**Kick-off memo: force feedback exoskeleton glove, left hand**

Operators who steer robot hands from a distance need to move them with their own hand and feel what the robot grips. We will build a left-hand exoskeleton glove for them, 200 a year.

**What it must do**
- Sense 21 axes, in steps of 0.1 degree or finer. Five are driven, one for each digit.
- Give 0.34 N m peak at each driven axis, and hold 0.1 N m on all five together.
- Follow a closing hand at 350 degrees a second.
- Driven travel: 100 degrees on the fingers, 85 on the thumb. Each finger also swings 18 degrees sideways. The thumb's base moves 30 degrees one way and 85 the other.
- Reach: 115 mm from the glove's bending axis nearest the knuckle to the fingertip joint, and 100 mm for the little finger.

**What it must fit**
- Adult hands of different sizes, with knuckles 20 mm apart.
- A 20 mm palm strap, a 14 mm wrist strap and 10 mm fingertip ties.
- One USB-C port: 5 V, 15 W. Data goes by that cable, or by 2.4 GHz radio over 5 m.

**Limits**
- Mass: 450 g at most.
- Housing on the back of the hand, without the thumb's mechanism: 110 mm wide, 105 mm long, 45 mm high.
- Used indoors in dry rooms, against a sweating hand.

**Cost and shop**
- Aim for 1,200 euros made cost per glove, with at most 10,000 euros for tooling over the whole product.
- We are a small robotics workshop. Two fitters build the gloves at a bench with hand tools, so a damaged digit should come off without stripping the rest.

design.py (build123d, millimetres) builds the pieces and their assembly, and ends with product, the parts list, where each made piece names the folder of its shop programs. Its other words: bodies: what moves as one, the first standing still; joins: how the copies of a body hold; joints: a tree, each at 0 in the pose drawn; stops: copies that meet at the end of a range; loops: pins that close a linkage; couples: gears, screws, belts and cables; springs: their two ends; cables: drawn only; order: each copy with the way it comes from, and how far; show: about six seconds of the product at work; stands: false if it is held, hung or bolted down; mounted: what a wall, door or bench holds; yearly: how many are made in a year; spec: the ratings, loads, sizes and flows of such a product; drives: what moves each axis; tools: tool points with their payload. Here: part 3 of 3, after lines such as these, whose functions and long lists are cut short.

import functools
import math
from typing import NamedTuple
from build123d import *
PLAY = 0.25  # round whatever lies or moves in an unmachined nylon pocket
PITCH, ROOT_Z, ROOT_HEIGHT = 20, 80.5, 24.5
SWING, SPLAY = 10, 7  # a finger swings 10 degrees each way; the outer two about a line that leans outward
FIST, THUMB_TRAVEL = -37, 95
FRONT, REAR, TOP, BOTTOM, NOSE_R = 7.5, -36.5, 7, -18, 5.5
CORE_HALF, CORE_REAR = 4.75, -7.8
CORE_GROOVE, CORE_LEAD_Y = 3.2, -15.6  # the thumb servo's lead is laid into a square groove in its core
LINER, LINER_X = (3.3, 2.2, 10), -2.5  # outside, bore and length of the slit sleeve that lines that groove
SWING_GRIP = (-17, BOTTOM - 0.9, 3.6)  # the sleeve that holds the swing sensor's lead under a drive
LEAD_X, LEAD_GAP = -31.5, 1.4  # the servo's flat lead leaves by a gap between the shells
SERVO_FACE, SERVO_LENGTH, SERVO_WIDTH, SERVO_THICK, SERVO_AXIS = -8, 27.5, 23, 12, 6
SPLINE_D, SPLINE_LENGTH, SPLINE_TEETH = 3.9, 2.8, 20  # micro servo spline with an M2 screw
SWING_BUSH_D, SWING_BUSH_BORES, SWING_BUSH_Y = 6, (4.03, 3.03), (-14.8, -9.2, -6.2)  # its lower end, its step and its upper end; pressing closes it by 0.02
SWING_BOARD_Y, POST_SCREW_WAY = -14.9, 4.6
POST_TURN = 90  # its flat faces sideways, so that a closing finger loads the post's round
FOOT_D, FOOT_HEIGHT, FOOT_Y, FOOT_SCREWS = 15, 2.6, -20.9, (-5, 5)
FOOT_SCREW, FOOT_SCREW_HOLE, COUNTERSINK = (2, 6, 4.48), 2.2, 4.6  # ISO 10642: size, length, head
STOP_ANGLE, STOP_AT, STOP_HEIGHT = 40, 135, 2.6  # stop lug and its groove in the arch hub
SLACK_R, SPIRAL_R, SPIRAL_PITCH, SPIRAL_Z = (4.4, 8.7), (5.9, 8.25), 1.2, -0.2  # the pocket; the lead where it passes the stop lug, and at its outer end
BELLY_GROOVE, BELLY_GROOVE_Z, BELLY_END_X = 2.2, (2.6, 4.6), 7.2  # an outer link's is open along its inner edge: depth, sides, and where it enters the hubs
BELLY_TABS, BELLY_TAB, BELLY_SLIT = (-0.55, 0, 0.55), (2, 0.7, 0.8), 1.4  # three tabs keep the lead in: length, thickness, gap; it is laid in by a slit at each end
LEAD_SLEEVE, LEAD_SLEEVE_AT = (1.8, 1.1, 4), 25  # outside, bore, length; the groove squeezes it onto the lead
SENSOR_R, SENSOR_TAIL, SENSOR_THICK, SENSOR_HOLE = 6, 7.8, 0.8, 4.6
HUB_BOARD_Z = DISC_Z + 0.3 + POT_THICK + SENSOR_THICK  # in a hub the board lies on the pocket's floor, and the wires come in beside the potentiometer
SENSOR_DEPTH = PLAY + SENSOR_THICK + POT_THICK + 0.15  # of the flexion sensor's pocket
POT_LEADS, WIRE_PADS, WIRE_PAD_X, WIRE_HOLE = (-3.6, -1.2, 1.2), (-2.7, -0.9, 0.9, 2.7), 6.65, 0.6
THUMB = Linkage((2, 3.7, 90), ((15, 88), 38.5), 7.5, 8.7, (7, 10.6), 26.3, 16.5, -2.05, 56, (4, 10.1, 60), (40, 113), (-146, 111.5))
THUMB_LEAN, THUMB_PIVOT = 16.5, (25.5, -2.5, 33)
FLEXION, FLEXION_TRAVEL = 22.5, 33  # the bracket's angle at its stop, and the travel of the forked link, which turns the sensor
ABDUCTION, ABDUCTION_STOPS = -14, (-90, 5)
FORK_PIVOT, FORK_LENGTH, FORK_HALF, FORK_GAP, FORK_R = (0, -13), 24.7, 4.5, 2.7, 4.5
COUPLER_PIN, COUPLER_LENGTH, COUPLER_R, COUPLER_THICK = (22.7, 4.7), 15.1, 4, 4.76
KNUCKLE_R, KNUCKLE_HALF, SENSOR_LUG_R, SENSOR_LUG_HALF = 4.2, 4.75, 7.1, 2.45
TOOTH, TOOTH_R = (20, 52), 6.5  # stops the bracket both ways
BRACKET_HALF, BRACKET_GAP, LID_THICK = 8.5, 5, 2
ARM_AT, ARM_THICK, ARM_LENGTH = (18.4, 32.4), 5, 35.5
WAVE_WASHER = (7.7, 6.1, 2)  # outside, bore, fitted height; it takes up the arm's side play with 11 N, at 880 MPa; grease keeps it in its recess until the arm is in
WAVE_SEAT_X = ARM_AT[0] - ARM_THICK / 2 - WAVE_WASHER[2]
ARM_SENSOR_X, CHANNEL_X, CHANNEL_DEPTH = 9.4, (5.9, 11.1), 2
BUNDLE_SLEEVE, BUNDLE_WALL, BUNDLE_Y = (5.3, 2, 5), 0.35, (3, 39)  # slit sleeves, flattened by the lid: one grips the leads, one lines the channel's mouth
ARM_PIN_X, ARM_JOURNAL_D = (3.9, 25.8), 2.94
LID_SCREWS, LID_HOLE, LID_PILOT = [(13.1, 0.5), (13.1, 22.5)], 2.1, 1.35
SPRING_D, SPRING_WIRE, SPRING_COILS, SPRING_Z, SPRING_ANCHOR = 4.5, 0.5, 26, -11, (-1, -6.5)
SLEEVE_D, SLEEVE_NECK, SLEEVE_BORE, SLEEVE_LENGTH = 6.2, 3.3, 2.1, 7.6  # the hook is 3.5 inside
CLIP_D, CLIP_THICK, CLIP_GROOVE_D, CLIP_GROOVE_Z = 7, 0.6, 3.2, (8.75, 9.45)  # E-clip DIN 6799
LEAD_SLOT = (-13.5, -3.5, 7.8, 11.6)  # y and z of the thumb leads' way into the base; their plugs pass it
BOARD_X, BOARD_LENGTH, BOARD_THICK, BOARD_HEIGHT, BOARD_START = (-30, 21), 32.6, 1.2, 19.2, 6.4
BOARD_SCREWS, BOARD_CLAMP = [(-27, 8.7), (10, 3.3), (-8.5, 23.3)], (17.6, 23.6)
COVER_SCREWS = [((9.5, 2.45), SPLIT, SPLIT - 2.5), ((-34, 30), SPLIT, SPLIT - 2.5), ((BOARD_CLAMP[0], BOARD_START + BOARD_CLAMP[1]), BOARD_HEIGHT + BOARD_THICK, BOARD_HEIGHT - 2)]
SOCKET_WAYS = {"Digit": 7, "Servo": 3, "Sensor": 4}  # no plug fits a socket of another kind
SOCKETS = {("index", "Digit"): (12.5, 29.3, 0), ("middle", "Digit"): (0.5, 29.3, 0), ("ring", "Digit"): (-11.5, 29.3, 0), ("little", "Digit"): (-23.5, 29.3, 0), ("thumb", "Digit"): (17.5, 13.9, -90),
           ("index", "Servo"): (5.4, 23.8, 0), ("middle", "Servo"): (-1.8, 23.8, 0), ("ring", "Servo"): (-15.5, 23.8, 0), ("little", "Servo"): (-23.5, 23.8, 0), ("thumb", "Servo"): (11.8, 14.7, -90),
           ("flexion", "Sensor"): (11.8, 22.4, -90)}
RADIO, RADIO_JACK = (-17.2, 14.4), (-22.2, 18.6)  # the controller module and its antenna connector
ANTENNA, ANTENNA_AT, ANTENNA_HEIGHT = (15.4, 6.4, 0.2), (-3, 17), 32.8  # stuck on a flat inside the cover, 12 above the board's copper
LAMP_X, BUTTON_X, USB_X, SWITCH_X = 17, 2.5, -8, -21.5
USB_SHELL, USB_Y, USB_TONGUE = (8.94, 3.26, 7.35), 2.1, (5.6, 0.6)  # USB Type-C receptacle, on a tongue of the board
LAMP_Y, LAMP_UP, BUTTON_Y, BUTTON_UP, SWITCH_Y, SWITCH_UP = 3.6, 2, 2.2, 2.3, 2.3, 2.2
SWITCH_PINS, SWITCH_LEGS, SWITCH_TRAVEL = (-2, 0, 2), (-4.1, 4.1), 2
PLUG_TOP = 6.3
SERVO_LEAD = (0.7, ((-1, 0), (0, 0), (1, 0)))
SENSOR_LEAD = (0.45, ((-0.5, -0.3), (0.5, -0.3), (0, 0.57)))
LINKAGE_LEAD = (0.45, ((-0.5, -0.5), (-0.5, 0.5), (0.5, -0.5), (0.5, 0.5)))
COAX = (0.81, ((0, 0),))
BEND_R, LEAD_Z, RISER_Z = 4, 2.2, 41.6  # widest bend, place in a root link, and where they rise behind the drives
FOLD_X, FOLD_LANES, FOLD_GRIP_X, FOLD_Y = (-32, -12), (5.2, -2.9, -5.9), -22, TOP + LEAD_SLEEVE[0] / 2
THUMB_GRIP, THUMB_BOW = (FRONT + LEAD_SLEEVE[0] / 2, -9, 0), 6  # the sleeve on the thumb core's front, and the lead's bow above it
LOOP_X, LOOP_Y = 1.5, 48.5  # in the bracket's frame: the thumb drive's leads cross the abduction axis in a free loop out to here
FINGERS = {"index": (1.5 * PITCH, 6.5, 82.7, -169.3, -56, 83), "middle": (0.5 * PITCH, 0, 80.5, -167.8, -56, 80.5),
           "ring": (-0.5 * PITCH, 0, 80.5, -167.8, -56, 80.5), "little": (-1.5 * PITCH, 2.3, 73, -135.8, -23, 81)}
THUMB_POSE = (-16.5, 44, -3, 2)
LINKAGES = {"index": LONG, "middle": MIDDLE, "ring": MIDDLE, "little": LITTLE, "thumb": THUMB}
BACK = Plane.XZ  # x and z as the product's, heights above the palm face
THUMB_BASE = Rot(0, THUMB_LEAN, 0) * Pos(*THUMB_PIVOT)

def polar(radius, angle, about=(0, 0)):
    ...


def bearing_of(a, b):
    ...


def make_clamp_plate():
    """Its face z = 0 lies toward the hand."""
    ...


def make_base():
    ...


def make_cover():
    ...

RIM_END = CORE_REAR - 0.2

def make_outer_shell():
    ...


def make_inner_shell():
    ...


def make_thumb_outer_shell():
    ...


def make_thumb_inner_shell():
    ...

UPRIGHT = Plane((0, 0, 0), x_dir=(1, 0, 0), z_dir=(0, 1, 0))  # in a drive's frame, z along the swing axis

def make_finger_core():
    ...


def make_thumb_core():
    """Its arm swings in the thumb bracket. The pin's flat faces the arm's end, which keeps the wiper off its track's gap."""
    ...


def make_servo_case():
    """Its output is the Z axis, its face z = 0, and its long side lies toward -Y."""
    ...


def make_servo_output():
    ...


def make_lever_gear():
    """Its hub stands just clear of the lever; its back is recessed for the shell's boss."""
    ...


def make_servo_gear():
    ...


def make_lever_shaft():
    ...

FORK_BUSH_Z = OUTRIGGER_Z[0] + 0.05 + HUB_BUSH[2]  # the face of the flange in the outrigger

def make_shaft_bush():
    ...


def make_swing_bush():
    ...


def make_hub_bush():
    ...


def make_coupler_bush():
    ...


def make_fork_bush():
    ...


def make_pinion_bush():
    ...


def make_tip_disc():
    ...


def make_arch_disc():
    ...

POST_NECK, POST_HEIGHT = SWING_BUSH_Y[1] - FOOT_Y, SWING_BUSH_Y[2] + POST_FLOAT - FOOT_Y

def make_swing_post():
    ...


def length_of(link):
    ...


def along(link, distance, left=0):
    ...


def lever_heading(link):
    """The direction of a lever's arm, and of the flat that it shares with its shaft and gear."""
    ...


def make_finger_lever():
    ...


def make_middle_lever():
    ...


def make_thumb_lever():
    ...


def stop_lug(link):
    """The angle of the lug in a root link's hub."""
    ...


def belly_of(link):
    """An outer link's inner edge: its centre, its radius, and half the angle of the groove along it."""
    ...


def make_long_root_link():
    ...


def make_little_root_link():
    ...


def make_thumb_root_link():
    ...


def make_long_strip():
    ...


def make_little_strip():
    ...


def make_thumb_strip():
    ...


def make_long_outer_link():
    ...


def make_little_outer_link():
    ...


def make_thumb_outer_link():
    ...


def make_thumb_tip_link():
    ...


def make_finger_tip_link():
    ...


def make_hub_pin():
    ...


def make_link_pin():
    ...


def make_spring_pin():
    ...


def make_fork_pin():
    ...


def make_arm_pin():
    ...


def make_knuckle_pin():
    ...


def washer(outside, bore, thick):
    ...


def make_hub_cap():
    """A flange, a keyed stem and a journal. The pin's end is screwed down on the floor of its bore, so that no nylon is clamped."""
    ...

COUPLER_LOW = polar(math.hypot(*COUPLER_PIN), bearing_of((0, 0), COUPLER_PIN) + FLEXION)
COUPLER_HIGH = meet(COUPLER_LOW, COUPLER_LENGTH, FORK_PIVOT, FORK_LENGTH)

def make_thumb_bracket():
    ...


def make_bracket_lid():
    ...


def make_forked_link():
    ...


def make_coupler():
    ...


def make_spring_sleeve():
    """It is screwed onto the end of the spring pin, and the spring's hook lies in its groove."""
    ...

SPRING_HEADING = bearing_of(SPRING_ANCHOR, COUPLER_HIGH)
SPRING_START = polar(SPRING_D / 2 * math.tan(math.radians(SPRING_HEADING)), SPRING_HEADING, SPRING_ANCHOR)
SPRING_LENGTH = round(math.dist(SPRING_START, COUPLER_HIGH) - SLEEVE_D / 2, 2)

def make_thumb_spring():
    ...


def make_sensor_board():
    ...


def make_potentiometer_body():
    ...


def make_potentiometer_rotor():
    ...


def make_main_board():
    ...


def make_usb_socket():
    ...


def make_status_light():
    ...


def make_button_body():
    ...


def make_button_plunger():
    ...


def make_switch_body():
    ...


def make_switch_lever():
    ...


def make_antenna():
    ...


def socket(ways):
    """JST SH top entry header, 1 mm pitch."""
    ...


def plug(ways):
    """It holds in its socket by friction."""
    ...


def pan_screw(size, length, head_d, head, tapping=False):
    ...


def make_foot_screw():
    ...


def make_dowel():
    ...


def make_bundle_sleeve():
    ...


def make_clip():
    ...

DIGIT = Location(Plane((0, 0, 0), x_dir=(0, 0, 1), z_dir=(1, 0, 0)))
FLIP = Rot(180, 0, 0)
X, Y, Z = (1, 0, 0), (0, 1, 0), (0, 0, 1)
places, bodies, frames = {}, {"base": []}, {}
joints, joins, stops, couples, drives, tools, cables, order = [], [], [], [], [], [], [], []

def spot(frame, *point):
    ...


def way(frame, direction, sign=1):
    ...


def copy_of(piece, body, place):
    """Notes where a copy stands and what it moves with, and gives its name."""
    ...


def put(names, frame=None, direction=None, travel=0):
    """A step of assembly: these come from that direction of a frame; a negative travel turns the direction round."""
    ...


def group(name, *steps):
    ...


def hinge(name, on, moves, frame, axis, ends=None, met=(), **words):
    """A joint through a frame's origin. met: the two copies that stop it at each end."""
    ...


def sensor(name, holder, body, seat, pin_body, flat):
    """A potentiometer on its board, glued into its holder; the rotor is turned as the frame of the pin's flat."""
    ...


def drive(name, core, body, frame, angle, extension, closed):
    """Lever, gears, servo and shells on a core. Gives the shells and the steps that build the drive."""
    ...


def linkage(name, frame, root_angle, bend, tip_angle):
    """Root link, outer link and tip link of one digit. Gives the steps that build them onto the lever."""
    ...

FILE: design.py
def finger(name, x, swing, root_angle, bend, tip_angle, extension):
    seat = Pos(x, -ROOT_HEIGHT, ROOT_Z) * DIGIT
    frame, body = Pos(x, -ROOT_HEIGHT, ROOT_Z) * Rot(0, swing, 0) * DIGIT, f"{name} drive"
    upright = lambda base, height: base * Pos(0, height, 0) * UPRIGHT.location
    foot = upright(seat, FOOT_Y) * Rot(0, 0, POST_TURN)
    core, post = copy_of("Finger core", body, frame), copy_of("Swing post", "base", foot)
    bush, top = copy_of("Swing bush", body, upright(frame, SWING_BUSH_Y[0])), FOOT_Y + POST_HEIGHT
    joins.append([bush, core, "press"])
    swivel = [put(core), put(bush, frame, Y, -14)]
    screw = group(name + " post screw", put(copy_of("Post screw", "base", upright(seat, top + 0.3))), put(copy_of("Small washer", "base", upright(seat, top)), frame, Y, -5))  # the washer is captive
    swivel += [put(sensor(f"{name} swing", core, body, upright(frame, SWING_BOARD_Y) * Rot(0, 180, 0), "base", foot), frame, Y, -8), put(post, frame, Y, -20),
               {"put": [screw], "path": [way(frame, Y, 3.5), way(frame, Z, 10)]}]
    shells, steps = drive(name, core, body, frame, root_angle, extension, FIST - lever_heading(LINKAGES[name]))
    for at, shell, side in ((SWING_GRIP, shells[1], -1), ((FOLD_GRIP_X, FOLD_Y, FOLD_LANES[2]), shells[0], 1)):
        grip = copy_of("Lead sleeve", body, frame * Pos(*at) * Rot(0, 90, 0))
        joins.append([grip, shell, "glue"])  # a bead of silicone, which also fixes the lead in it
        steps.append(put(grip, frame, Y, 5 * side))
    middle = math.copysign(SPLAY, x) if abs(x) > PITCH else 0
    stopped = [shells[x > 0]] * 2 if middle else shells[::-1]
    hinge(f"{name} swing", "base", body, seat, (0, -1, 0), (middle - SWING - swing, middle + SWING - swing), [(shell, base) for shell in stopped], holds_by="hand")
    joints.insert(0, joints.pop())
    built = group(name, *swivel, *steps, *linkage(name, frame, root_angle, bend, tip_angle))
    heads = upright(seat, (COUNTERSINK - FOOT_SCREW[2]) / 2 - ROOT_HEIGHT)
    return [put(built, seat, Y, 60), put([copy_of("Foot screw", "base", heads * Pos(offset, 0) * FLIP) for offset in FOOT_SCREWS], seat, Y, -10)]


def thumb():
    frame = THUMB_BASE * Rot(0, 0, FLEXION)
    fork_frame = THUMB_BASE * Pos(*FORK_PIVOT) * Rot(0, 0, bearing_of(FORK_PIVOT, COUPLER_HIGH))
    low, high = THUMB_BASE * Pos(*COUPLER_LOW), THUMB_BASE * Pos(*COUPLER_HIGH)
    arm = frame * Pos(*ARM_AT) * Rot(ABDUCTION, 0, 0)
    drive_frame = arm * Pos(0, 0, ARM_LENGTH) * Location(Plane((0, 0, 0), x_dir=(-1, 0, 0), z_dir=Y))
    frames["bracket"] = frame
    bracket, core = copy_of("Thumb bracket", "thumb bracket", frame), copy_of("Thumb core", "thumb drive", drive_frame)
    fork, coupler = copy_of("Forked link", "forked link", fork_frame), copy_of("Coupler", "coupler", low * Rot(0, 0, bearing_of(COUPLER_LOW, COUPLER_HIGH)))
    bushes = [copy_of("Coupler bush", "coupler", eye * Pos(0, 0, -COUPLER_THICK / 2)) for eye in (low, high)]
    joins.extend([bush, coupler, "press"] for bush in bushes)
    bushed = group("coupler", put(coupler), put(bushes, frame, Z, -8))
    hinge("thumb flexion", "base", "forked link", fork_frame, Z, (-FLEXION_TRAVEL, 0), [(bracket, base)] * 2, holds_by="hand")
    hinge("thumb bracket", "base", "thumb bracket", frame, Z)
    hinge("thumb coupler", "thumb bracket", "coupler", low, Z)
    spring_washer = copy_of("Wave washer", "thumb bracket", frame * Location(Plane((WAVE_SEAT_X, ARM_AT[1], 0), x_dir=Z, z_dir=X)))
    # The wearer's thumb moves and holds this axis. The washer's drag, 0.2 N at the saddle, is no setting: it only steadies the glove when it is off the hand
    hinge("thumb abduction", "thumb bracket", "thumb drive", arm, (-1, 0, 0), (ABDUCTION - ABDUCTION_STOPS[1], ABDUCTION - ABDUCTION_STOPS[0]), [(core, bracket)] * 2, holds_by=[spring_washer, core])
    _, steps = drive("thumb", core, "thumb drive", drive_frame, THUMB_POSE[0], THUMB_POSE[3], THUMB_POSE[3] - THUMB_TRAVEL)
    liner = copy_of("Lead liner", "thumb drive", drive_frame * Pos(LINER_X, CORE_LEAD_Y, CORE_HALF - CORE_GROOVE / 2) * Rot(0, 90, 0))
    anchor = copy_of("Lead sleeve", "thumb drive", drive_frame * Pos(*THUMB_GRIP) * Rot(90, 0, 0))
    joins.extend([[liner, core, "press"], [anchor, core, "glue"]])
    digit = group("thumb digit", put(core), put(liner, drive_frame, Z, 6), *steps, *linkage("thumb", drive_frame, *THUMB_POSE[:3]), put(anchor, drive_frame, X, 5))

    def closed(body, end, small=False):
        """Washer and screw on a pin's tapped end."""
        face = end * FLIP
        return [put(copy_of("Small washer" if small else "Washer", body, face), face, Z, 4), put(copy_of("Post screw" if small else "Link screw", body, face * Pos(0, 0, 0.3)), face, Z, 7)]

    pin = arm * Location(Plane((ARM_PIN_X[1] - ARM_AT[0], 0, 0), x_dir=(0, 0, -1), z_dir=(-1, 0, 0)))
    seat = frame * Location(Plane((ARM_SENSOR_X, ARM_AT[1], 0), x_dir=Z, z_dir=X))
    lid_face = frame * Pos(0, 0, BRACKET_HALF)
    grips = [copy_of("Bundle sleeve", "thumb bracket", lid_face * Pos(sum(CHANNEL_X) / 2, y, -CHANNEL_DEPTH / 2) * Rot(-90, 0, 0)) for y in BUNDLE_Y]
    arm_pin = copy_of("Arm pin", "thumb drive", pin)
    joins.extend([[arm_pin, core, "press"], *[[grip, bracket, "press"] for grip in grips]])
    steps = [put(bracket), put(sensor("abduction", bracket, "thumb bracket", seat, "thumb drive", pin), frame, Z, 20), put(grips, frame, Z, 5), {"put": [spring_washer], "path": [way(arm, X, WAVE_WASHER[2]), way(arm, Z, 20)]},
             put(digit, arm, Z, 20), put(arm_pin, pin, Z, 26), *closed("thumb drive", pin, True), put(copy_of("Bracket lid", "thumb bracket", lid_face), frame, X, -16),
             put([copy_of("Lid screw", "thumb bracket", lid_face * Pos(x, y, LID_THICK)) for x, y in LID_SCREWS], frame, Z, 6), put(bushed, frame, Y, -14)]
    end = low * Pos(0, 0, BRACKET_HALF) * FLIP
    steps += [put(copy_of("Link pin", "thumb bracket", end), frame, Z, -19), *closed("thumb bracket", end), put(fork, fork_frame, X, -14)]
    end = high * Pos(0, 0, -FORK_HALF - SLEEVE_LENGTH)
    steps += [put(copy_of("Spring pin", "forked link", high * Pos(0, 0, -FORK_HALF)), frame, Z, 12),
              put(group("spring sleeve", put(copy_of("Sleeve screw", "forked link", end * FLIP)), put(copy_of("Spring sleeve", "forked link", end), frame, Z, 13)), frame, Z, -8)]
    seat = THUMB_BASE * Pos(*FORK_PIVOT, PLAY - SENSOR_LUG_HALF) * Rot(0, 0, 180)
    flexion_sensor = sensor("flexion", base, "base", seat, "forked link", fork_frame)
    pivot, end = copy_of("Knuckle pin", "thumb bracket", frame), fork_frame * Pos(0, 0, -FORK_HALF)
    inner, outer = copy_of("Fork bush", "base", THUMB_BASE * Pos(*FORK_PIVOT, SENSOR_DEPTH - SENSOR_LUG_HALF)), copy_of("Hub bush", "base", THUMB_BASE * Pos(*FORK_PIVOT, FORK_BUSH_Z) * FLIP)
    fork_pin = copy_of("Fork pin", "forked link", end)
    joins.extend([[inner, base, "press"], [outer, base, "press"], [fork_pin, fork, "press"]])
    clip = copy_of("Clip", "thumb bracket", THUMB_BASE * Pos(0, 0, CLIP_GROOVE_Z[0] + 0.05) * Rot(0, 0, 90))
    coil = THUMB_BASE * Pos(*SPRING_START, SPRING_Z) * Rot(0, 0, SPRING_HEADING) * Rot(0, 90, 0)
    frames["spring"] = coil
    return [put(inner, frame, Z, -8), put(outer, frame, Z, 6), {"put": [flexion_sensor], "path": [way(frame, Z, -3.3), way(THUMB_BASE, X, 20)]},
            put(group("thumb", *steps), THUMB_BASE, (*polar(1, TOOTH[0] - 1), 0), 25), put(pivot, frame, Z, -36), put(clip, THUMB_BASE, Y, -28),
            put(fork_pin, frame, Z, 13), *closed("forked link", end), put(copy_of("Thumb spring", "base", coil), coil, Y, -10)]


def electronics():
    frame = Pos(0, -BOARD_HEIGHT, BOARD_START) * BACK.location
    top = frames["board"] = frame * Pos(0, 0, BOARD_THICK)
    board = copy_of("Main board", "base", frame)
    button, switch = top * Pos(BUTTON_X, BUTTON_Y), top * Pos(SWITCH_X, SWITCH_Y)
    parts = [[copy_of("USB socket", "base", top * Pos(USB_X, USB_Y))], [copy_of("Status light", "base", top * Pos(LAMP_X, LAMP_Y))],
             [copy_of("Button body", "base", button), copy_of("Button plunger", "button", button)], [copy_of("Switch body", "base", switch), copy_of("Switch lever", "switch", switch)]]
    plugs = []
    for (_, kind), (x, y, angle) in SOCKETS.items():
        seat = top * Pos(x, y) * Rot(0, 0, angle)
        parts.append([copy_of(f"{kind} socket", "base", seat)])
        plugs.append(copy_of(f"{kind} plug", "base", seat))
        joins.append([plugs[-1], parts[-1][0], "press"])  # a friction lock, pushed in and pulled out by hand
    joins.extend([part[0], board, "solder"] for part in parts)
    for name, seat, axis, travel in (("button", button, Y, 0.25), ("switch", switch, X, SWITCH_TRAVEL)):
        joints.append({"name": name, "type": "slide", "on": "base", "moves": name, "at": spot(seat, 0, -2, BUTTON_UP), "axis": way(seat, axis), "range": [0, travel]})
    built = group("main board", put(board), *[put(part, top, Z, 10) for part in parts])
    return [{"put": [built], "path": [way(top, Y, 3), way(top, Z, 30)]}, put([copy_of("Board screw", "base", top * Pos(*at)) for at in BOARD_SCREWS], top, Z, 20)], put(plugs, top, Z, 10)


base = copy_of("Base", "base", Location())
board_steps, plug_step = electronics()
frames["antenna"] = BACK.location * Pos(*ANTENNA_AT, ANTENNA_HEIGHT)
cover, antenna = copy_of("Cover", "base", Location()), copy_of("Antenna", "base", frames["antenna"])
joins.append([antenna, cover, "glue"])
final = [put(base), *thumb(), *board_steps, put(copy_of("Clamp plate", "base", BACK.location), BACK.location, Z, -10),
         *[step for name, pose in FINGERS.items() for step in finger(name, *pose)], plug_step,
         put(group("cover", put(cover), put(antenna, BACK.location, Z, -15)), BACK.location, Z, 30),
         put([copy_of("Cover screw", "base", Pos(x, -seat, z) * Rot(-90, 0, 0)) for (x, z), _, seat in COVER_SCREWS], BACK.location, Z, -32)]
order.extend(final)

# A finger swings, and the ring finger opens, once its neighbours have moved out of the way; the index closes to a fist once the thumb has.
AFTER = {"index swing": {"middle root": 90, "ring arch": -19, "little swing": -2, "middle swing": 4.5, "index arch": -20},
         "middle swing": {"index arch": -20, "ring arch": -19, "little swing": -2, "index swing": -4, "middle root": 90},
         "ring swing": {"middle arch": -19, "little root": -8, "little tip": -40, "ring root": 90},
         "little swing": {"ring root": 90, "ring swing": -4.5},
         "ring arch": {"little swing": -4}, "ring tip": {"little swing": -4}, "index root": {"thumb flexion": -30, "thumb abduction": 45}}
for joint in joints:
    joint.update({"after": AFTER[joint["name"]]} if joint["name"] in AFTER else {})


# ---------------------------------------------------------------- leads

def route(body, frame, *points):
    return [(body, (frame * Pos(*point)).position) for point in points]


def wire(diameter, finish, corners):
    """One wire along straight runs, each corner rounded as widely as its runs allow, up to BEND_R."""
    runs = [b - a for (_, a), (_, b) in zip(corners, corners[1:])]
    wanted = [0, *[BEND_R * math.tan(math.radians(a.get_angle(b)) / 2) + 0.3 for a, b in zip(runs, runs[1:])], 0]
    shares = [min(1, (run.length - 0.2) / (a + b)) for run, a, b in zip(runs, wanted, wanted[1:])]
    backs = [0, *[back * min(pair) for back, pair in zip(wanted[1:], zip(shares, shares[1:]))], 0]
    through = [[corners[k + end][0], [round(v, 3) for v in corners[k + end][1] + run.normalized() * backs[k + end] * (1 - 2 * end)], [round(v, 4) for v in run.normalized()]]
               for k, run in enumerate(runs) for end in (0, 1)]
    cables.append({"d": diameter, "finish": finish, "through": through})


def lead(kind, across, *routes, flat=False):
    """Wires that lie side by side along one route; across is the lead's sideways direction at its start. flat: on its first route they lie in one row."""
    (diameter, layout), corners = kind, [corner for part in routes for corner in part]
    runs = [(b - a).normalized() for (_, a), (_, b) in zip(corners, corners[1:])]
    side, sections = Vector(across), []
    for before, after in zip([runs[0], *runs], [*runs, runs[-1]]):
        middle = (before + after).normalized()
        side = (side - before * side.dot(before)).normalized()
        sections.append([axis - before * (axis.dot(middle) / before.dot(middle)) for axis in (side, before.cross(side))])
        side = sections[-1][0]
    for k, place in enumerate(layout):
        lanes = [(k - (len(layout) - 1) / 2, 0) if flat and j < len(routes[0]) else place for j in range(len(corners))]
        wire(diameter, "black rubber", [(body, point + (a * u + b * v) * diameter) for (body, point), (a, b), (u, v) in zip(corners, sections, lanes)])


def into_plug(name, kind, way_x, height):
    x, y, angle = SOCKETS[name, kind]
    return route("base", frames["board"] * Pos(x, y) * Rot(0, 0, angle), (way_x, 0.4, height), (way_x, 0.4, PLUG_TOP))


def hub_spiral(link, bend):
    """The clock spring in a root link's hub: from the disc's notch more than once round, inside the stop lug, to the mouth of the bar's groove."""
    total, (least, most) = length_of(link), SPIRAL_R
    start = bearing_of(along(link, total), along(link, total - most, link.groove))
    notch, lug = ((angle - start) % 360 for angle in (bend, stop_lug(link)))
    count = round((notch + 360) / 30)
    turns = [(notch + 360) * k / count for k in range(count - 1, 0, -1)]
    radii = [min(most - SPIRAL_PITCH * turn / 360, least + max(0, abs(turn - lug) - STOP_ANGLE + 10) / 30) for turn in turns]
    return [(*polar(radius, start + turn), SPIRAL_Z) for radius, turn in zip([WIRE_PAD_X, *radii, most - SPIRAL_PITCH / 2], [notch, *turns, 0])]


def along_linkage(name):
    """Lays the lead from tip sensor to arch sensor, and gives two routes: from there out of the hub, and on to the root link's foot."""
    link, (_, root, outer, _) = LINKAGES[name], frames[name]
    total, pads, body, level = length_of(link), HUB_BOARD_Z - SENSOR_THICK, f"{name} root link", sum(BELLY_GROOVE_Z) / 2
    centre, radius, reach = belly_of(link)
    groove = [(*polar(radius + (BELLY_TAB[1] + BELLY_GROOVE) / 2, 90 + reach * k / 6, centre), level) for k in range(-5, 6)]
    pocket = [(WIRE_PAD_X, WIRE_PADS[1], pads), (WIRE_PAD_X, WIRE_PADS[1], level), (BELLY_END_X + 0.3, -3.7, level)]
    lead(SENSOR_LEAD, way(outer, X), route(f"{name} outer link", outer, *[(link.span - x, y, z) for x, y, z in pocket], *groove, *pocket[::-1]))
    rise, last = total - link.strip_gap - 8.5, link.foot - (4.5 if link is THUMB else 0)
    count, bend = math.ceil((rise - last) / 6), THUMB_POSE[1] if link is THUMB else FINGERS[name][3]
    return (route(f"{name} outer link", outer, (WIRE_PAD_X, 0, pads)) + route(body, root * Pos(*along(link, total)), *hub_spiral(link, bend)) + route(body, root, (*along(link, total - 12, link.groove), SPIRAL_Z)),
            route(body, root, (*along(link, rise + 6, link.groove), SPIRAL_Z), *[(*along(link, rise - (rise - last) * k / count, link.groove), LEAD_Z) for k in range(count + 1)]))


def finger_leads(name):
    frame, root, *_ = frames[name]
    body, across, (rear, front), (moving, middle, fixed) = f"{name} drive", way(frame, Z), FOLD_X, FOLD_LANES
    height = ROOT_HEIGHT + FOLD_Y - BOARD_HEIGHT - BOARD_THICK + (-1 if name == "little" else 2.5)  # as high as the cover allows: slack for the swing
    fold = [(-5, LEAD_Z + 0.4), (front, moving), (rear, moving), (rear, middle), (front, middle), (front, fixed), (rear + 2, fixed)]
    lead(LINKAGE_LEAD, way(frames[name][2], Y), *along_linkage(name), route(f"{name} root link", root, (*along(LINKAGES[name], LINKAGES[name].foot - 3.6, 2.3), LEAD_Z)),
         route(body, frame, *[(x, FOLD_Y, z) for x, z in fold]), into_plug(name, "Digit", -1.5, height), flat=True)
    grip_x, grip_y, grip_z = SWING_GRIP
    under = ([(LEAD_X, SERVO_AXIS - SERVO_WIDTH, 0), (LEAD_X, -20.8, 0)],
             [(-WIRE_PAD_X, SWING_BOARD_Y - SENSOR_THICK - 0.1, WIRE_PADS[2]), (-WIRE_PAD_X, BOTTOM + 0.4, WIRE_PADS[2]), (RIM_END - 1, BOTTOM + 0.4, WIRE_PADS[2]),
              (RIM_END - 2.5, grip_y, WIRE_PADS[2]), (grip_x + 4.5, grip_y, grip_z), (grip_x - 2, grip_y, grip_z), (grip_x - 10, -20.8, grip_z)])
    for kind, start, lane, plug_kind, way_x, level in zip((SERVO_LEAD, SENSOR_LEAD), under, (0, grip_z), ("Servo", "Digit"), (0, 2), (1.2, -1.6)):
        x = spot(frame, REAR, 0, lane)[0]
        riser = route("base", BACK.location, (x, RISER_Z, ROOT_HEIGHT - 20.8), (x, RISER_Z, ROOT_HEIGHT + FOLD_Y + level))
        lead(kind, across, route(body, frame, *start), riser, into_plug(name, plug_kind, way_x, height + level))


def thumb_leads():
    frame, bracket, body = frames["thumb"][0], frames["bracket"], "thumb drive"
    floor, groove, (grip_x, grip_y, grip_z) = BRACKET_HALF - CHANNEL_DEPTH / 2, CORE_HALF - CORE_GROOVE / 2, THUMB_GRIP
    out = ARM_AT[0] - LOOP_X

    def loop(lane, reach):
        return route("thumb bracket", bracket, (LOOP_X, reach, floor + 1), (lane, reach, floor))

    bow = [(FRONT + THUMB_BOW, 8.2, LEAD_Z), (FRONT + THUMB_BOW, -1, LEAD_Z), (grip_x, grip_y + 3, grip_z), (grip_x, BOTTOM + 1, grip_z), (out, BOTTOM + 1, grip_z)]
    under = [(LEAD_X, BOTTOM + 0.5, 0), (-20, BOTTOM + 0.5, 0), (-16, BOTTOM - 0.6, 0), (-11, BOTTOM - 0.6, groove), (CORE_REAR + 0.3, BOTTOM - 0.6, groove), (LINER_X - 1.7, CORE_LEAD_Y, groove), (out, CORE_LEAD_Y, groove)]
    starts = ((SENSOR_LEAD, way(bracket, Z), 10.2, [route("thumb bracket", bracket, (ARM_SENSOR_X + 1.5, ARM_AT[1] + WIRE_PADS[0], floor - 0.3), (10.2, 26, floor))], ("Digit", 2, 11)),
              (LINKAGE_LEAD, way(frames["thumb"][2], Y), 9, [*along_linkage("thumb"), route(body, frame, *bow), loop(9, LOOP_Y + 1.5)], ("Digit", -1.5, 11)),
              (SERVO_LEAD, way(frame, Z), 7.3, [route(body, frame, *under), loop(7.3, LOOP_Y)], ("Servo", 0, 12.2)))
    through = sum(LEAD_SLOT[2:]) / 2
    for k, (kind, across, lane, start, end) in enumerate(starts):
        height, x = -10.2 + 1.5 * k, 22.2 + 1.4 * k
        lead(kind, across, *start, route("thumb bracket", bracket, (lane, -10 + 0.9 * k, floor)), route("base", THUMB_BASE, (2, height, through), (-8, height, through)),
             route("base", BACK.location, (x, 36.5, -THUMB_PIVOT[1] - height), (x, 36.5, 30.5), (x, 25, 31)), into_plug("thumb", *end), flat=kind is LINKAGE_LEAD)
    pads = THUMB_BASE * Pos(*FORK_PIVOT, PLAY - SENSOR_LUG_HALF + SENSOR_THICK + 0.55)
    lead(SENSOR_LEAD, way(pads, Y), route("base", pads, (-WIRE_PAD_X, 0, 0), (-11, 0, 0), (-11, -13.4, 0)), route("base", BACK.location, (15.5, 25.4, 30)), into_plug("flexion", "Sensor", -0.5, 10.5))


def antenna_lead():
    """It lies in a wide turn, so that the cover can be lifted before it is unplugged."""
    (x, y), hang = RADIO_JACK, -ANTENNA[2] - COAX[0] / 2
    lead(COAX, X, route("base", frames["antenna"], (0, 0, hang), (0, 7, hang)), route("base", frames["board"], (-10, 18, 6), (-10, 8, 5), (x, 8, 4), (x, y, 3)))


# Rails. USB-C gives 5 V and at most 3 A. The controller reads both CC lines, and so knows whether the port offers 0.5, 1.5 or 3 A.
#   It reads each through 100k, so that the source sees the 5k1 alone (1.6 V at 3 A) while the controller is dead.
#   A four-line suppressor array right behind the socket takes static discharges off both data lines and both CC lines.
#   Logic rail: 3.3 V, 0.15 A from a linear regulator that the slide switch enables: controller with its radio, multiplexer, bus buffer, light, pairing button.
#     It branches off ahead of the servos' limiter, behind a 0.5 A resettable fuse of its own, so that no grip can reset it.
#   Servo rail: 5 V through an electronic fuse that limits it to 2.7 A, starts it softly, shuts off when hot, blocks current back to the port, and reports the current.
#     It is on only while the running controller holds it on: the slide switch, a watchdog reset and a loss of data each take the torque off. There is no brake, fan or other stop button.
#     Each servo has a 1 A resettable fuse, as its plug and wire bear. A 5 V suppressor diode takes what back-driven servos generate, at about 7 V.
#     The controller shares the 2.7 A out: any two digits get their peak of 0.34 N m (1 A each), three 0.3, all five at once 0.18. All five at the rated 0.11 N m take 1.7 A.
#     It leaves a light opening torque on each servo, which holds the gear teeth on one flank, until that servo reads 43 degrees C: then it takes all of that servo's torque off, and the play returns.
#   Sensor rail: 3.3 V, 6 mA from the logic rail through a ferrite: sixteen 10k potentiometers.
# Each digit has two keyed plugs, with one wire in each way:
#   3-way, servo lead (flat, 3 x AWG 28): servo rail, ground, half-duplex bus to the driver and encoder inside the servo;
#   7-way, linkage lead (4 x AWG 32, high-flex, 19 strands of 0.05): sensor rail, ground, arch wiper, tip wiper; it is soldered to the arch sensor's board, and three cores go on to the tip sensor;
#   and swing or abduction lead (3 x AWG 32): sensor rail, ground, wiper.
# The leads are crimped beforehand: every way on their route is open from the side until its lid goes on, or passes the plug.
# Epoxy over the solder joints takes the wires' pull, a sleeve holds each lead on both sides of its service loop, and a drop of silicone each end of a clock spring.
# The thumb's flexion sensor has a 4-way plug with one way empty. All sixteen wipers go through the multiplexer to one 12 bit input. A coaxial lead joins radio and antenna.
for name in FINGERS:
    finger_leads(name)
thumb_leads()
antenna_lead()


def fingers(axis, *angles):
    return {f"{name} {axis}": angle for name, angle in zip(FINGERS, angles)}


def thumb_at(*angles):
    return {f"thumb {axis}": angle for axis, angle in zip(("flexion", "abduction", "root", "arch", "tip"), angles)}


SHOW = [(fingers("swing", 10, 4.5, -4.5, -19) | fingers("root", 9, 7, 7, 2) | fingers("arch", -18, -17, -17, 11) | fingers("tip", -43, -43, -43, -9) | thumb_at(-30, 55, -12, -35, -25), 1.2),
        (fingers("swing", -6.5, 0, 0, -3) | fingers("root", 109, 107, 107, 104) | fingers("arch", -29, -27, -27, -15) | fingers("tip", 77, 77, 77, 120) | thumb_at(-26, 45, 48, -50, 20), 1.6),
        (fingers("root", 9, 7, 7, 2) | fingers("arch", -18, -17, -17, 11) | fingers("tip", -43, -43, -43, -9) | thumb_at(-12, 25, -5, -25, 0), 1.2),
        (fingers("swing", -5, 0, 0, -8) | fingers("root", 44, 28, 20, 14) | fingers("arch", -47, -30, -24, 2) | fingers("tip", 30, -8, -22, 6) | thumb_at(0, -1, 18, -17, -26), 1.2),
        ({joint["name"]: 0 for joint in joints if "range" in joint and joint["type"] == "hinge"} | {"little swing": -6}, 0.8),
        ({"little swing": 0}, 0.2)]


def copies(piece, shape):
    return [place * shape for place in places[piece]]


if __name__ == "__main__":
    assembly = Compound(children=[
        *copies("Base", make_base()),  # Base
        *copies("Cover", make_cover()),  # Cover
        *copies("Inner shell", make_inner_shell()),  # Inner shell
        *copies("Outer shell", make_outer_shell()),  # Outer shell
        *copies("Thumb inner shell", make_thumb_inner_shell()),  # Thumb inner shell
        *copies("Thumb outer shell", make_thumb_outer_shell()),  # Thumb outer shell
        *copies("Finger core", make_finger_core()),  # Finger core
        *copies("Thumb core", make_thumb_core()),  # Thumb core
        *copies("Swing post", make_swing_post()),  # Swing post
        *copies("Lever shaft", make_lever_shaft()),  # Lever shaft
        *copies("Shaft bush", make_shaft_bush()),  # Shaft bush
        *copies("Swing bush", make_swing_bush()),  # Swing bush
        *copies("Clamp plate", make_clamp_plate()),  # Clamp plate
        *copies("Finger lever", make_finger_lever()),  # Finger lever
        *copies("Middle lever", make_middle_lever()),  # Middle lever
        *copies("Thumb lever", make_thumb_lever()),  # Thumb lever
        *copies("Long root link", make_long_root_link()),  # Long root link
        *copies("Little root link", make_little_root_link()),  # Little root link
        *copies("Thumb root link", make_thumb_root_link()),  # Thumb root link
        *copies("Long strip", make_long_strip()),  # Long strip
        *copies("Little strip", make_little_strip()),  # Little strip
        *copies("Thumb strip", make_thumb_strip()),  # Thumb strip
        *copies("Long outer link", make_long_outer_link()),  # Long outer link
        *copies("Little outer link", make_little_outer_link()),  # Little outer link
        *copies("Thumb outer link", make_thumb_outer_link()),  # Thumb outer link
        *copies("Finger tip link", make_finger_tip_link()),  # Finger tip link
        *copies("Thumb tip link", make_thumb_tip_link()),  # Thumb tip link
        *copies("Hub pin", make_hub_pin()),  # Hub pin
        *copies("Hub bush", make_hub_bush()),  # Hub bush
        *copies("Coupler bush", make_coupler_bush()),  # Coupler bush
        *copies("Fork bush", make_fork_bush()),  # Fork bush
        *copies("Pinion bush", make_pinion_bush()),  # Pinion bush
        *copies("Arch disc", make_arch_disc()),  # Arch disc
        *copies("Tip disc", make_tip_disc()),  # Tip disc
        *copies("Fork pin", make_fork_pin()),  # Fork pin
        *copies("Spring pin", make_spring_pin()),  # Spring pin
        *copies("Knuckle pin", make_knuckle_pin()),  # Knuckle pin
        *copies("Hub cap", make_hub_cap()),  # Hub cap
        *copies("Thumb bracket", make_thumb_bracket()),  # Thumb bracket
        *copies("Bracket lid", make_bracket_lid()),  # Bracket lid
        *copies("Forked link", make_forked_link()),  # Forked link
        *copies("Coupler", make_coupler()),  # Coupler
        *copies("Arm pin", make_arm_pin()),  # Arm pin
        *copies("Link pin", make_link_pin()),  # Link pin
        *copies("Spring sleeve", make_spring_sleeve()),  # Spring sleeve
        *copies("Thumb spring", make_thumb_spring()),  # Thumb spring
        *copies("Sensor board", make_sensor_board()),  # Sensor board
        *copies("Main board", make_main_board()),  # Main board
        *copies("Servo case", make_servo_case()),  # Servo case
        *copies("Servo output", make_servo_output()),  # Servo output
        *copies("Servo gear", make_servo_gear()),  # Servo gear
        *copies("Lever gear", make_lever_gear()),  # Lever gear
        *copies("Potentiometer body", make_potentiometer_body()),  # Potentiometer body
        *copies("Potentiometer rotor", make_potentiometer_rotor()),  # Potentiometer rotor
        *copies("USB socket", make_usb_socket()),  # USB socket
        *copies("Status light", make_status_light()),  # Status light
        *copies("Button body", make_button_body()),  # Button body
        *copies("Button plunger", make_button_plunger()),  # Button plunger
        *copies("Switch body", make_switch_body()),  # Switch body
        *copies("Switch lever", make_switch_lever()),  # Switch lever
        *copies("Foot screw", make_foot_screw()),  # Foot screw
        *copies("Clip", make_clip()),  # Clip
        *copies("Bundle sleeve", make_bundle_sleeve()),  # Bundle sleeve
        *copies("Antenna", make_antenna()),  # Antenna
        *copies("Digit socket", socket(SOCKET_WAYS["Digit"])),  # Digit socket
        *copies("Digit plug", plug(SOCKET_WAYS["Digit"])),  # Digit plug
        *copies("Servo socket", socket(SOCKET_WAYS["Servo"])),  # Servo socket
        *copies("Servo plug", plug(SOCKET_WAYS["Servo"])),  # Servo plug
        *copies("Sensor socket", socket(SOCKET_WAYS["Sensor"])),  # Sensor socket
        *copies("Sensor plug", plug(SOCKET_WAYS["Sensor"])),  # Sensor plug
        *copies("Dowel", make_dowel()),  # Dowel
        *copies("Washer", washer(5, 2.2, 0.3)),  # Washer
        *copies("Wave washer", washer(*WAVE_WASHER)),  # Wave washer
        *copies("Lead sleeve", washer(*LEAD_SLEEVE)),  # Lead sleeve
        *copies("Lead liner", washer(*LINER)),  # Lead liner
        *copies("Small washer", washer(4, 1.7, 0.3)),  # Small washer
        *copies("Shell screw", pan_screw(1.6, 5, 3.2, 1.3)),  # Shell screw
        *copies("Lid screw", pan_screw(1.7, 6, 3.2, 1.4, True)),  # Lid screw
        *copies("Board screw", pan_screw(2, 6, 3.8, 1.65, True)),  # Board screw
        *copies("Cover screw", pan_screw(2.2, 8, 4.2, 1.8, True)),  # Cover screw
        *copies("Lever screw", pan_screw(1.6, 5, 3.2, 1.3)),  # Lever screw
        *copies("Post screw", pan_screw(1.6, 3, 3.2, 1.3)),  # Post screw
        *copies("Gear screw", pan_screw(2, 4, 4, 1.6)),  # Gear screw
        *copies("Link screw", pan_screw(2, 4, 4, 1.6)),  # Link screw
        *copies("Sleeve screw", pan_screw(2, 10, 4, 1.6)),  # Sleeve screw
        *copies("Pin screw", pan_screw(2, 5, 4, 1.6)),  # Pin screw
    ])


def made(name, material, finish):
    return {name: {"folder": name.lower().replace(" ", "_"), "material": material, "finish": finish}}


def bought(name, sold_as, finish="stainless steel", **words):
    return {name: {"bought": sold_as, "finish": finish} | words}


NYLON, CASE_GREY = "#2b2b2d plastic", "#4a4b4e anodised aluminium"
SERVO = "bus servo 23 x 12 x 27.5, coreless, metal gears, 12 bit encoder, current control, temperature reading, 5 V (7.4 V at most), 1 A, 0.39 N m at stall, 0.13 N m continuous"
POT = "hollow-shaft rotary position potentiometer 10k linear, 333 deg, 4 mm D bore, surface mount"
BUTTON, SWITCH = "tactile switch 4.5 x 4.5, right angle, 1.6 N", "slide switch SPDT, 8.6 x 4.4, 2 mm travel, lever 3, right angle"
pieces = {}

for entry in (
    made("Base", "PA12", NYLON), made("Cover", "PA12", "#505153 paint"),
    *[made(f"{kind} {part}", "PA12", NYLON) for kind in ("Long", "Little", "Thumb") for part in ("root link", "strip", "outer link")],
    *[made(name, "PA12", NYLON) for name in ("Finger tip link", "Thumb tip link", "Thumb bracket", "Bracket lid", "Forked link")],
    *[made(name, "aluminium 6061-T6", CASE_GREY) for name in ("Inner shell", "Outer shell", "Thumb inner shell", "Thumb outer shell", "Finger core", "Thumb core", "Hub cap", "Clamp plate")],
    *[made(name, "stainless steel 303", "stainless steel") for name in ("Hub pin", "Arm pin", "Link pin", "Fork pin", "Spring pin", "Knuckle pin", "Spring sleeve")],
    *[made(name, "stainless steel 420", "stainless steel") for name in ("Swing post", "Lever shaft", "Finger lever", "Middle lever", "Thumb lever")],  # the bar is bought quenched and tempered, yield 600 MPa
    *[made(name, "acetal (POM)", "black plastic") for name in ("Hub bush", "Coupler bush", "Fork bush", "Pinion bush", "Arch disc", "Tip disc")],
    made("Thumb spring", "stainless steel 304", "stainless steel"), *[made(name, "phosphor bronze", "bronze") for name in ("Shaft bush", "Swing bush")], made("Coupler", "aluminium 6061-T6", "aluminium"),
    made("Sensor board", "FR4", "black plastic"), made("Main board", "FR4", "green plastic"),
    bought("Servo case", SERVO, "black anodised aluminium", material="aluminium", grams=19.5),
    bought("Servo output", SERVO, "steel", material="steel", grams=0.5, threads=[{"male": False, "d": 2, "pitch": 0.4, "from": [0, 0, SPLINE_LENGTH], "to": [0, 0, -1.5]}]),
    bought("Servo gear", "mitre gear module 0.5, 20 teeth, face 2.5, hardened steel, servo spline bore 3.9", "steel", material="hardened steel", grams=1.1),
    bought("Lever gear", "mitre gear module 0.5, 20 teeth, face 2.5, hardened steel, D bore 3, cut down to a sector of 8", "steel", material="hardened steel", grams=0.6),
    bought("Potentiometer body", POT, "black plastic", material="PPS", grams=0.3), bought("Potentiometer rotor", POT, "white plastic", material="PPS", grams=0.06),
    bought("USB socket", "USB-C receptacle 16 pin, top mount, 5 V 3 A", material="stainless steel", grams=0.6), bought("Status light", "LED 3 mm, smoked, right angle, 2 V 10 mA", "#16181a plastic", material="epoxy", grams=0.15),
    bought("Button body", BUTTON, "black plastic", material="PA6", grams=0.2), bought("Button plunger", BUTTON, "#50d030 plastic", material="PA6", grams=0.04),
    bought("Switch body", SWITCH, "zinc steel", material="zinc steel", grams=0.37), bought("Switch lever", SWITCH, "white plastic", material="pom", grams=0.03),
    *[bought(f"{kind} socket", f"JST SH header BM0{ways}B-SRSS, {ways} way, 1 A", "white plastic", material="PA6", grams=round(0.04 + 0.02 * ways, 2)) for kind, ways in SOCKET_WAYS.items()],
    *[bought(f"{kind} plug", f"JST SH plug SHR-0{ways}V, {ways} way, 1 A", "white plastic", material="PBT", grams=round(0.02 * ways, 2)) for kind, ways in SOCKET_WAYS.items()],
    bought("Antenna", "flexible 2.4 GHz antenna 15.4 x 6.4, self-adhesive, with coaxial lead and MHF3 plug", "black plastic", material="polyimide", grams=0.04),
    bought("Dowel", "ISO2338 2x12"), bought("Clip", "DIN6799 3.2"), bought("Washer", "ISO7089 M2"), bought("Lead sleeve", "silicone cable sleeve 1 x 1.8, 4 long", "black rubber", material="silicone", grams=0.01),
    bought("Lead liner", "slit silicone cable sleeve 2.2 x 3.3, 10 long", "black rubber", material="silicone", grams=0.04),
    bought("Bundle sleeve", "slit silicone cable sleeve 3.3 x 4, 5 long", "black rubber", material="silicone", grams=0.02),
    bought("Wave washer", "crest-to-crest wave spring for a bore of 8, strip 0.8 x 0.2, 3 turns of 2.5 waves, free height 2.82, 13.4 N/mm", material="stainless spring steel 301", grams=0.08, flexible=True),
    bought("Small washer", "plain washer DIN 125 1.7 x 4 x 0.3", material="stainless steel", grams=0.03),
    bought("Shell screw", "ISO7045 M1.6x5"), bought("Lid screw", "TAPPING 1.7x6"), bought("Board screw", "TAPPING 2x6"), bought("Cover screw", "TAPPING 2.2x8"), bought("Foot screw", "ISO10642 M2x6"),
    bought("Lever screw", "ISO7045 M1.6x5"), bought("Post screw", "ISO7045 M1.6x3"), bought("Gear screw", "ISO7045 M2x4"), bought("Link screw", "ISO7045 M2x4"), bought("Pin screw", "ISO7045 M2x5"),
    bought("Sleeve screw", "ISO7045 M2x10"),
):
    pieces |= entry

product = {
    "name": "Force feedback exoskeleton glove, left hand",
    "yearly": 200,
    "pieces": pieces,
    "bodies": bodies,
    "joins": joins,  # every screw in metal goes in with a removable threadlocker, which is not listed
    "joints": joints,
    "stops": stops,
    "couples": couples,
    "loops": [{"between": ["coupler", "forked link"], "at": spot(THUMB_BASE, *COUPLER_HIGH, 0), "axis": way(THUMB_BASE, Z)}],
    "springs": [{"copy": "Thumb spring-1", "from": ["base", spot(frames["spring"], 0, 0, 0)], "to": ["forked link", spot(frames["spring"], 0, 0, SPRING_LENGTH)]}],
    "drives": drives,
    "tools": tools,
    "cables": cables,
    "order": order,
    "show": [{"move": move, "seconds": seconds} for move, seconds in SHOW],
    "stands": False,
    "mounted": [base],
    "spec": {"grams": 390, "volts": 5, "watts": 15, "loads": [{"joint": drive["joint"], "newton_metres": drive["peak"]} for drive in drives]},
}
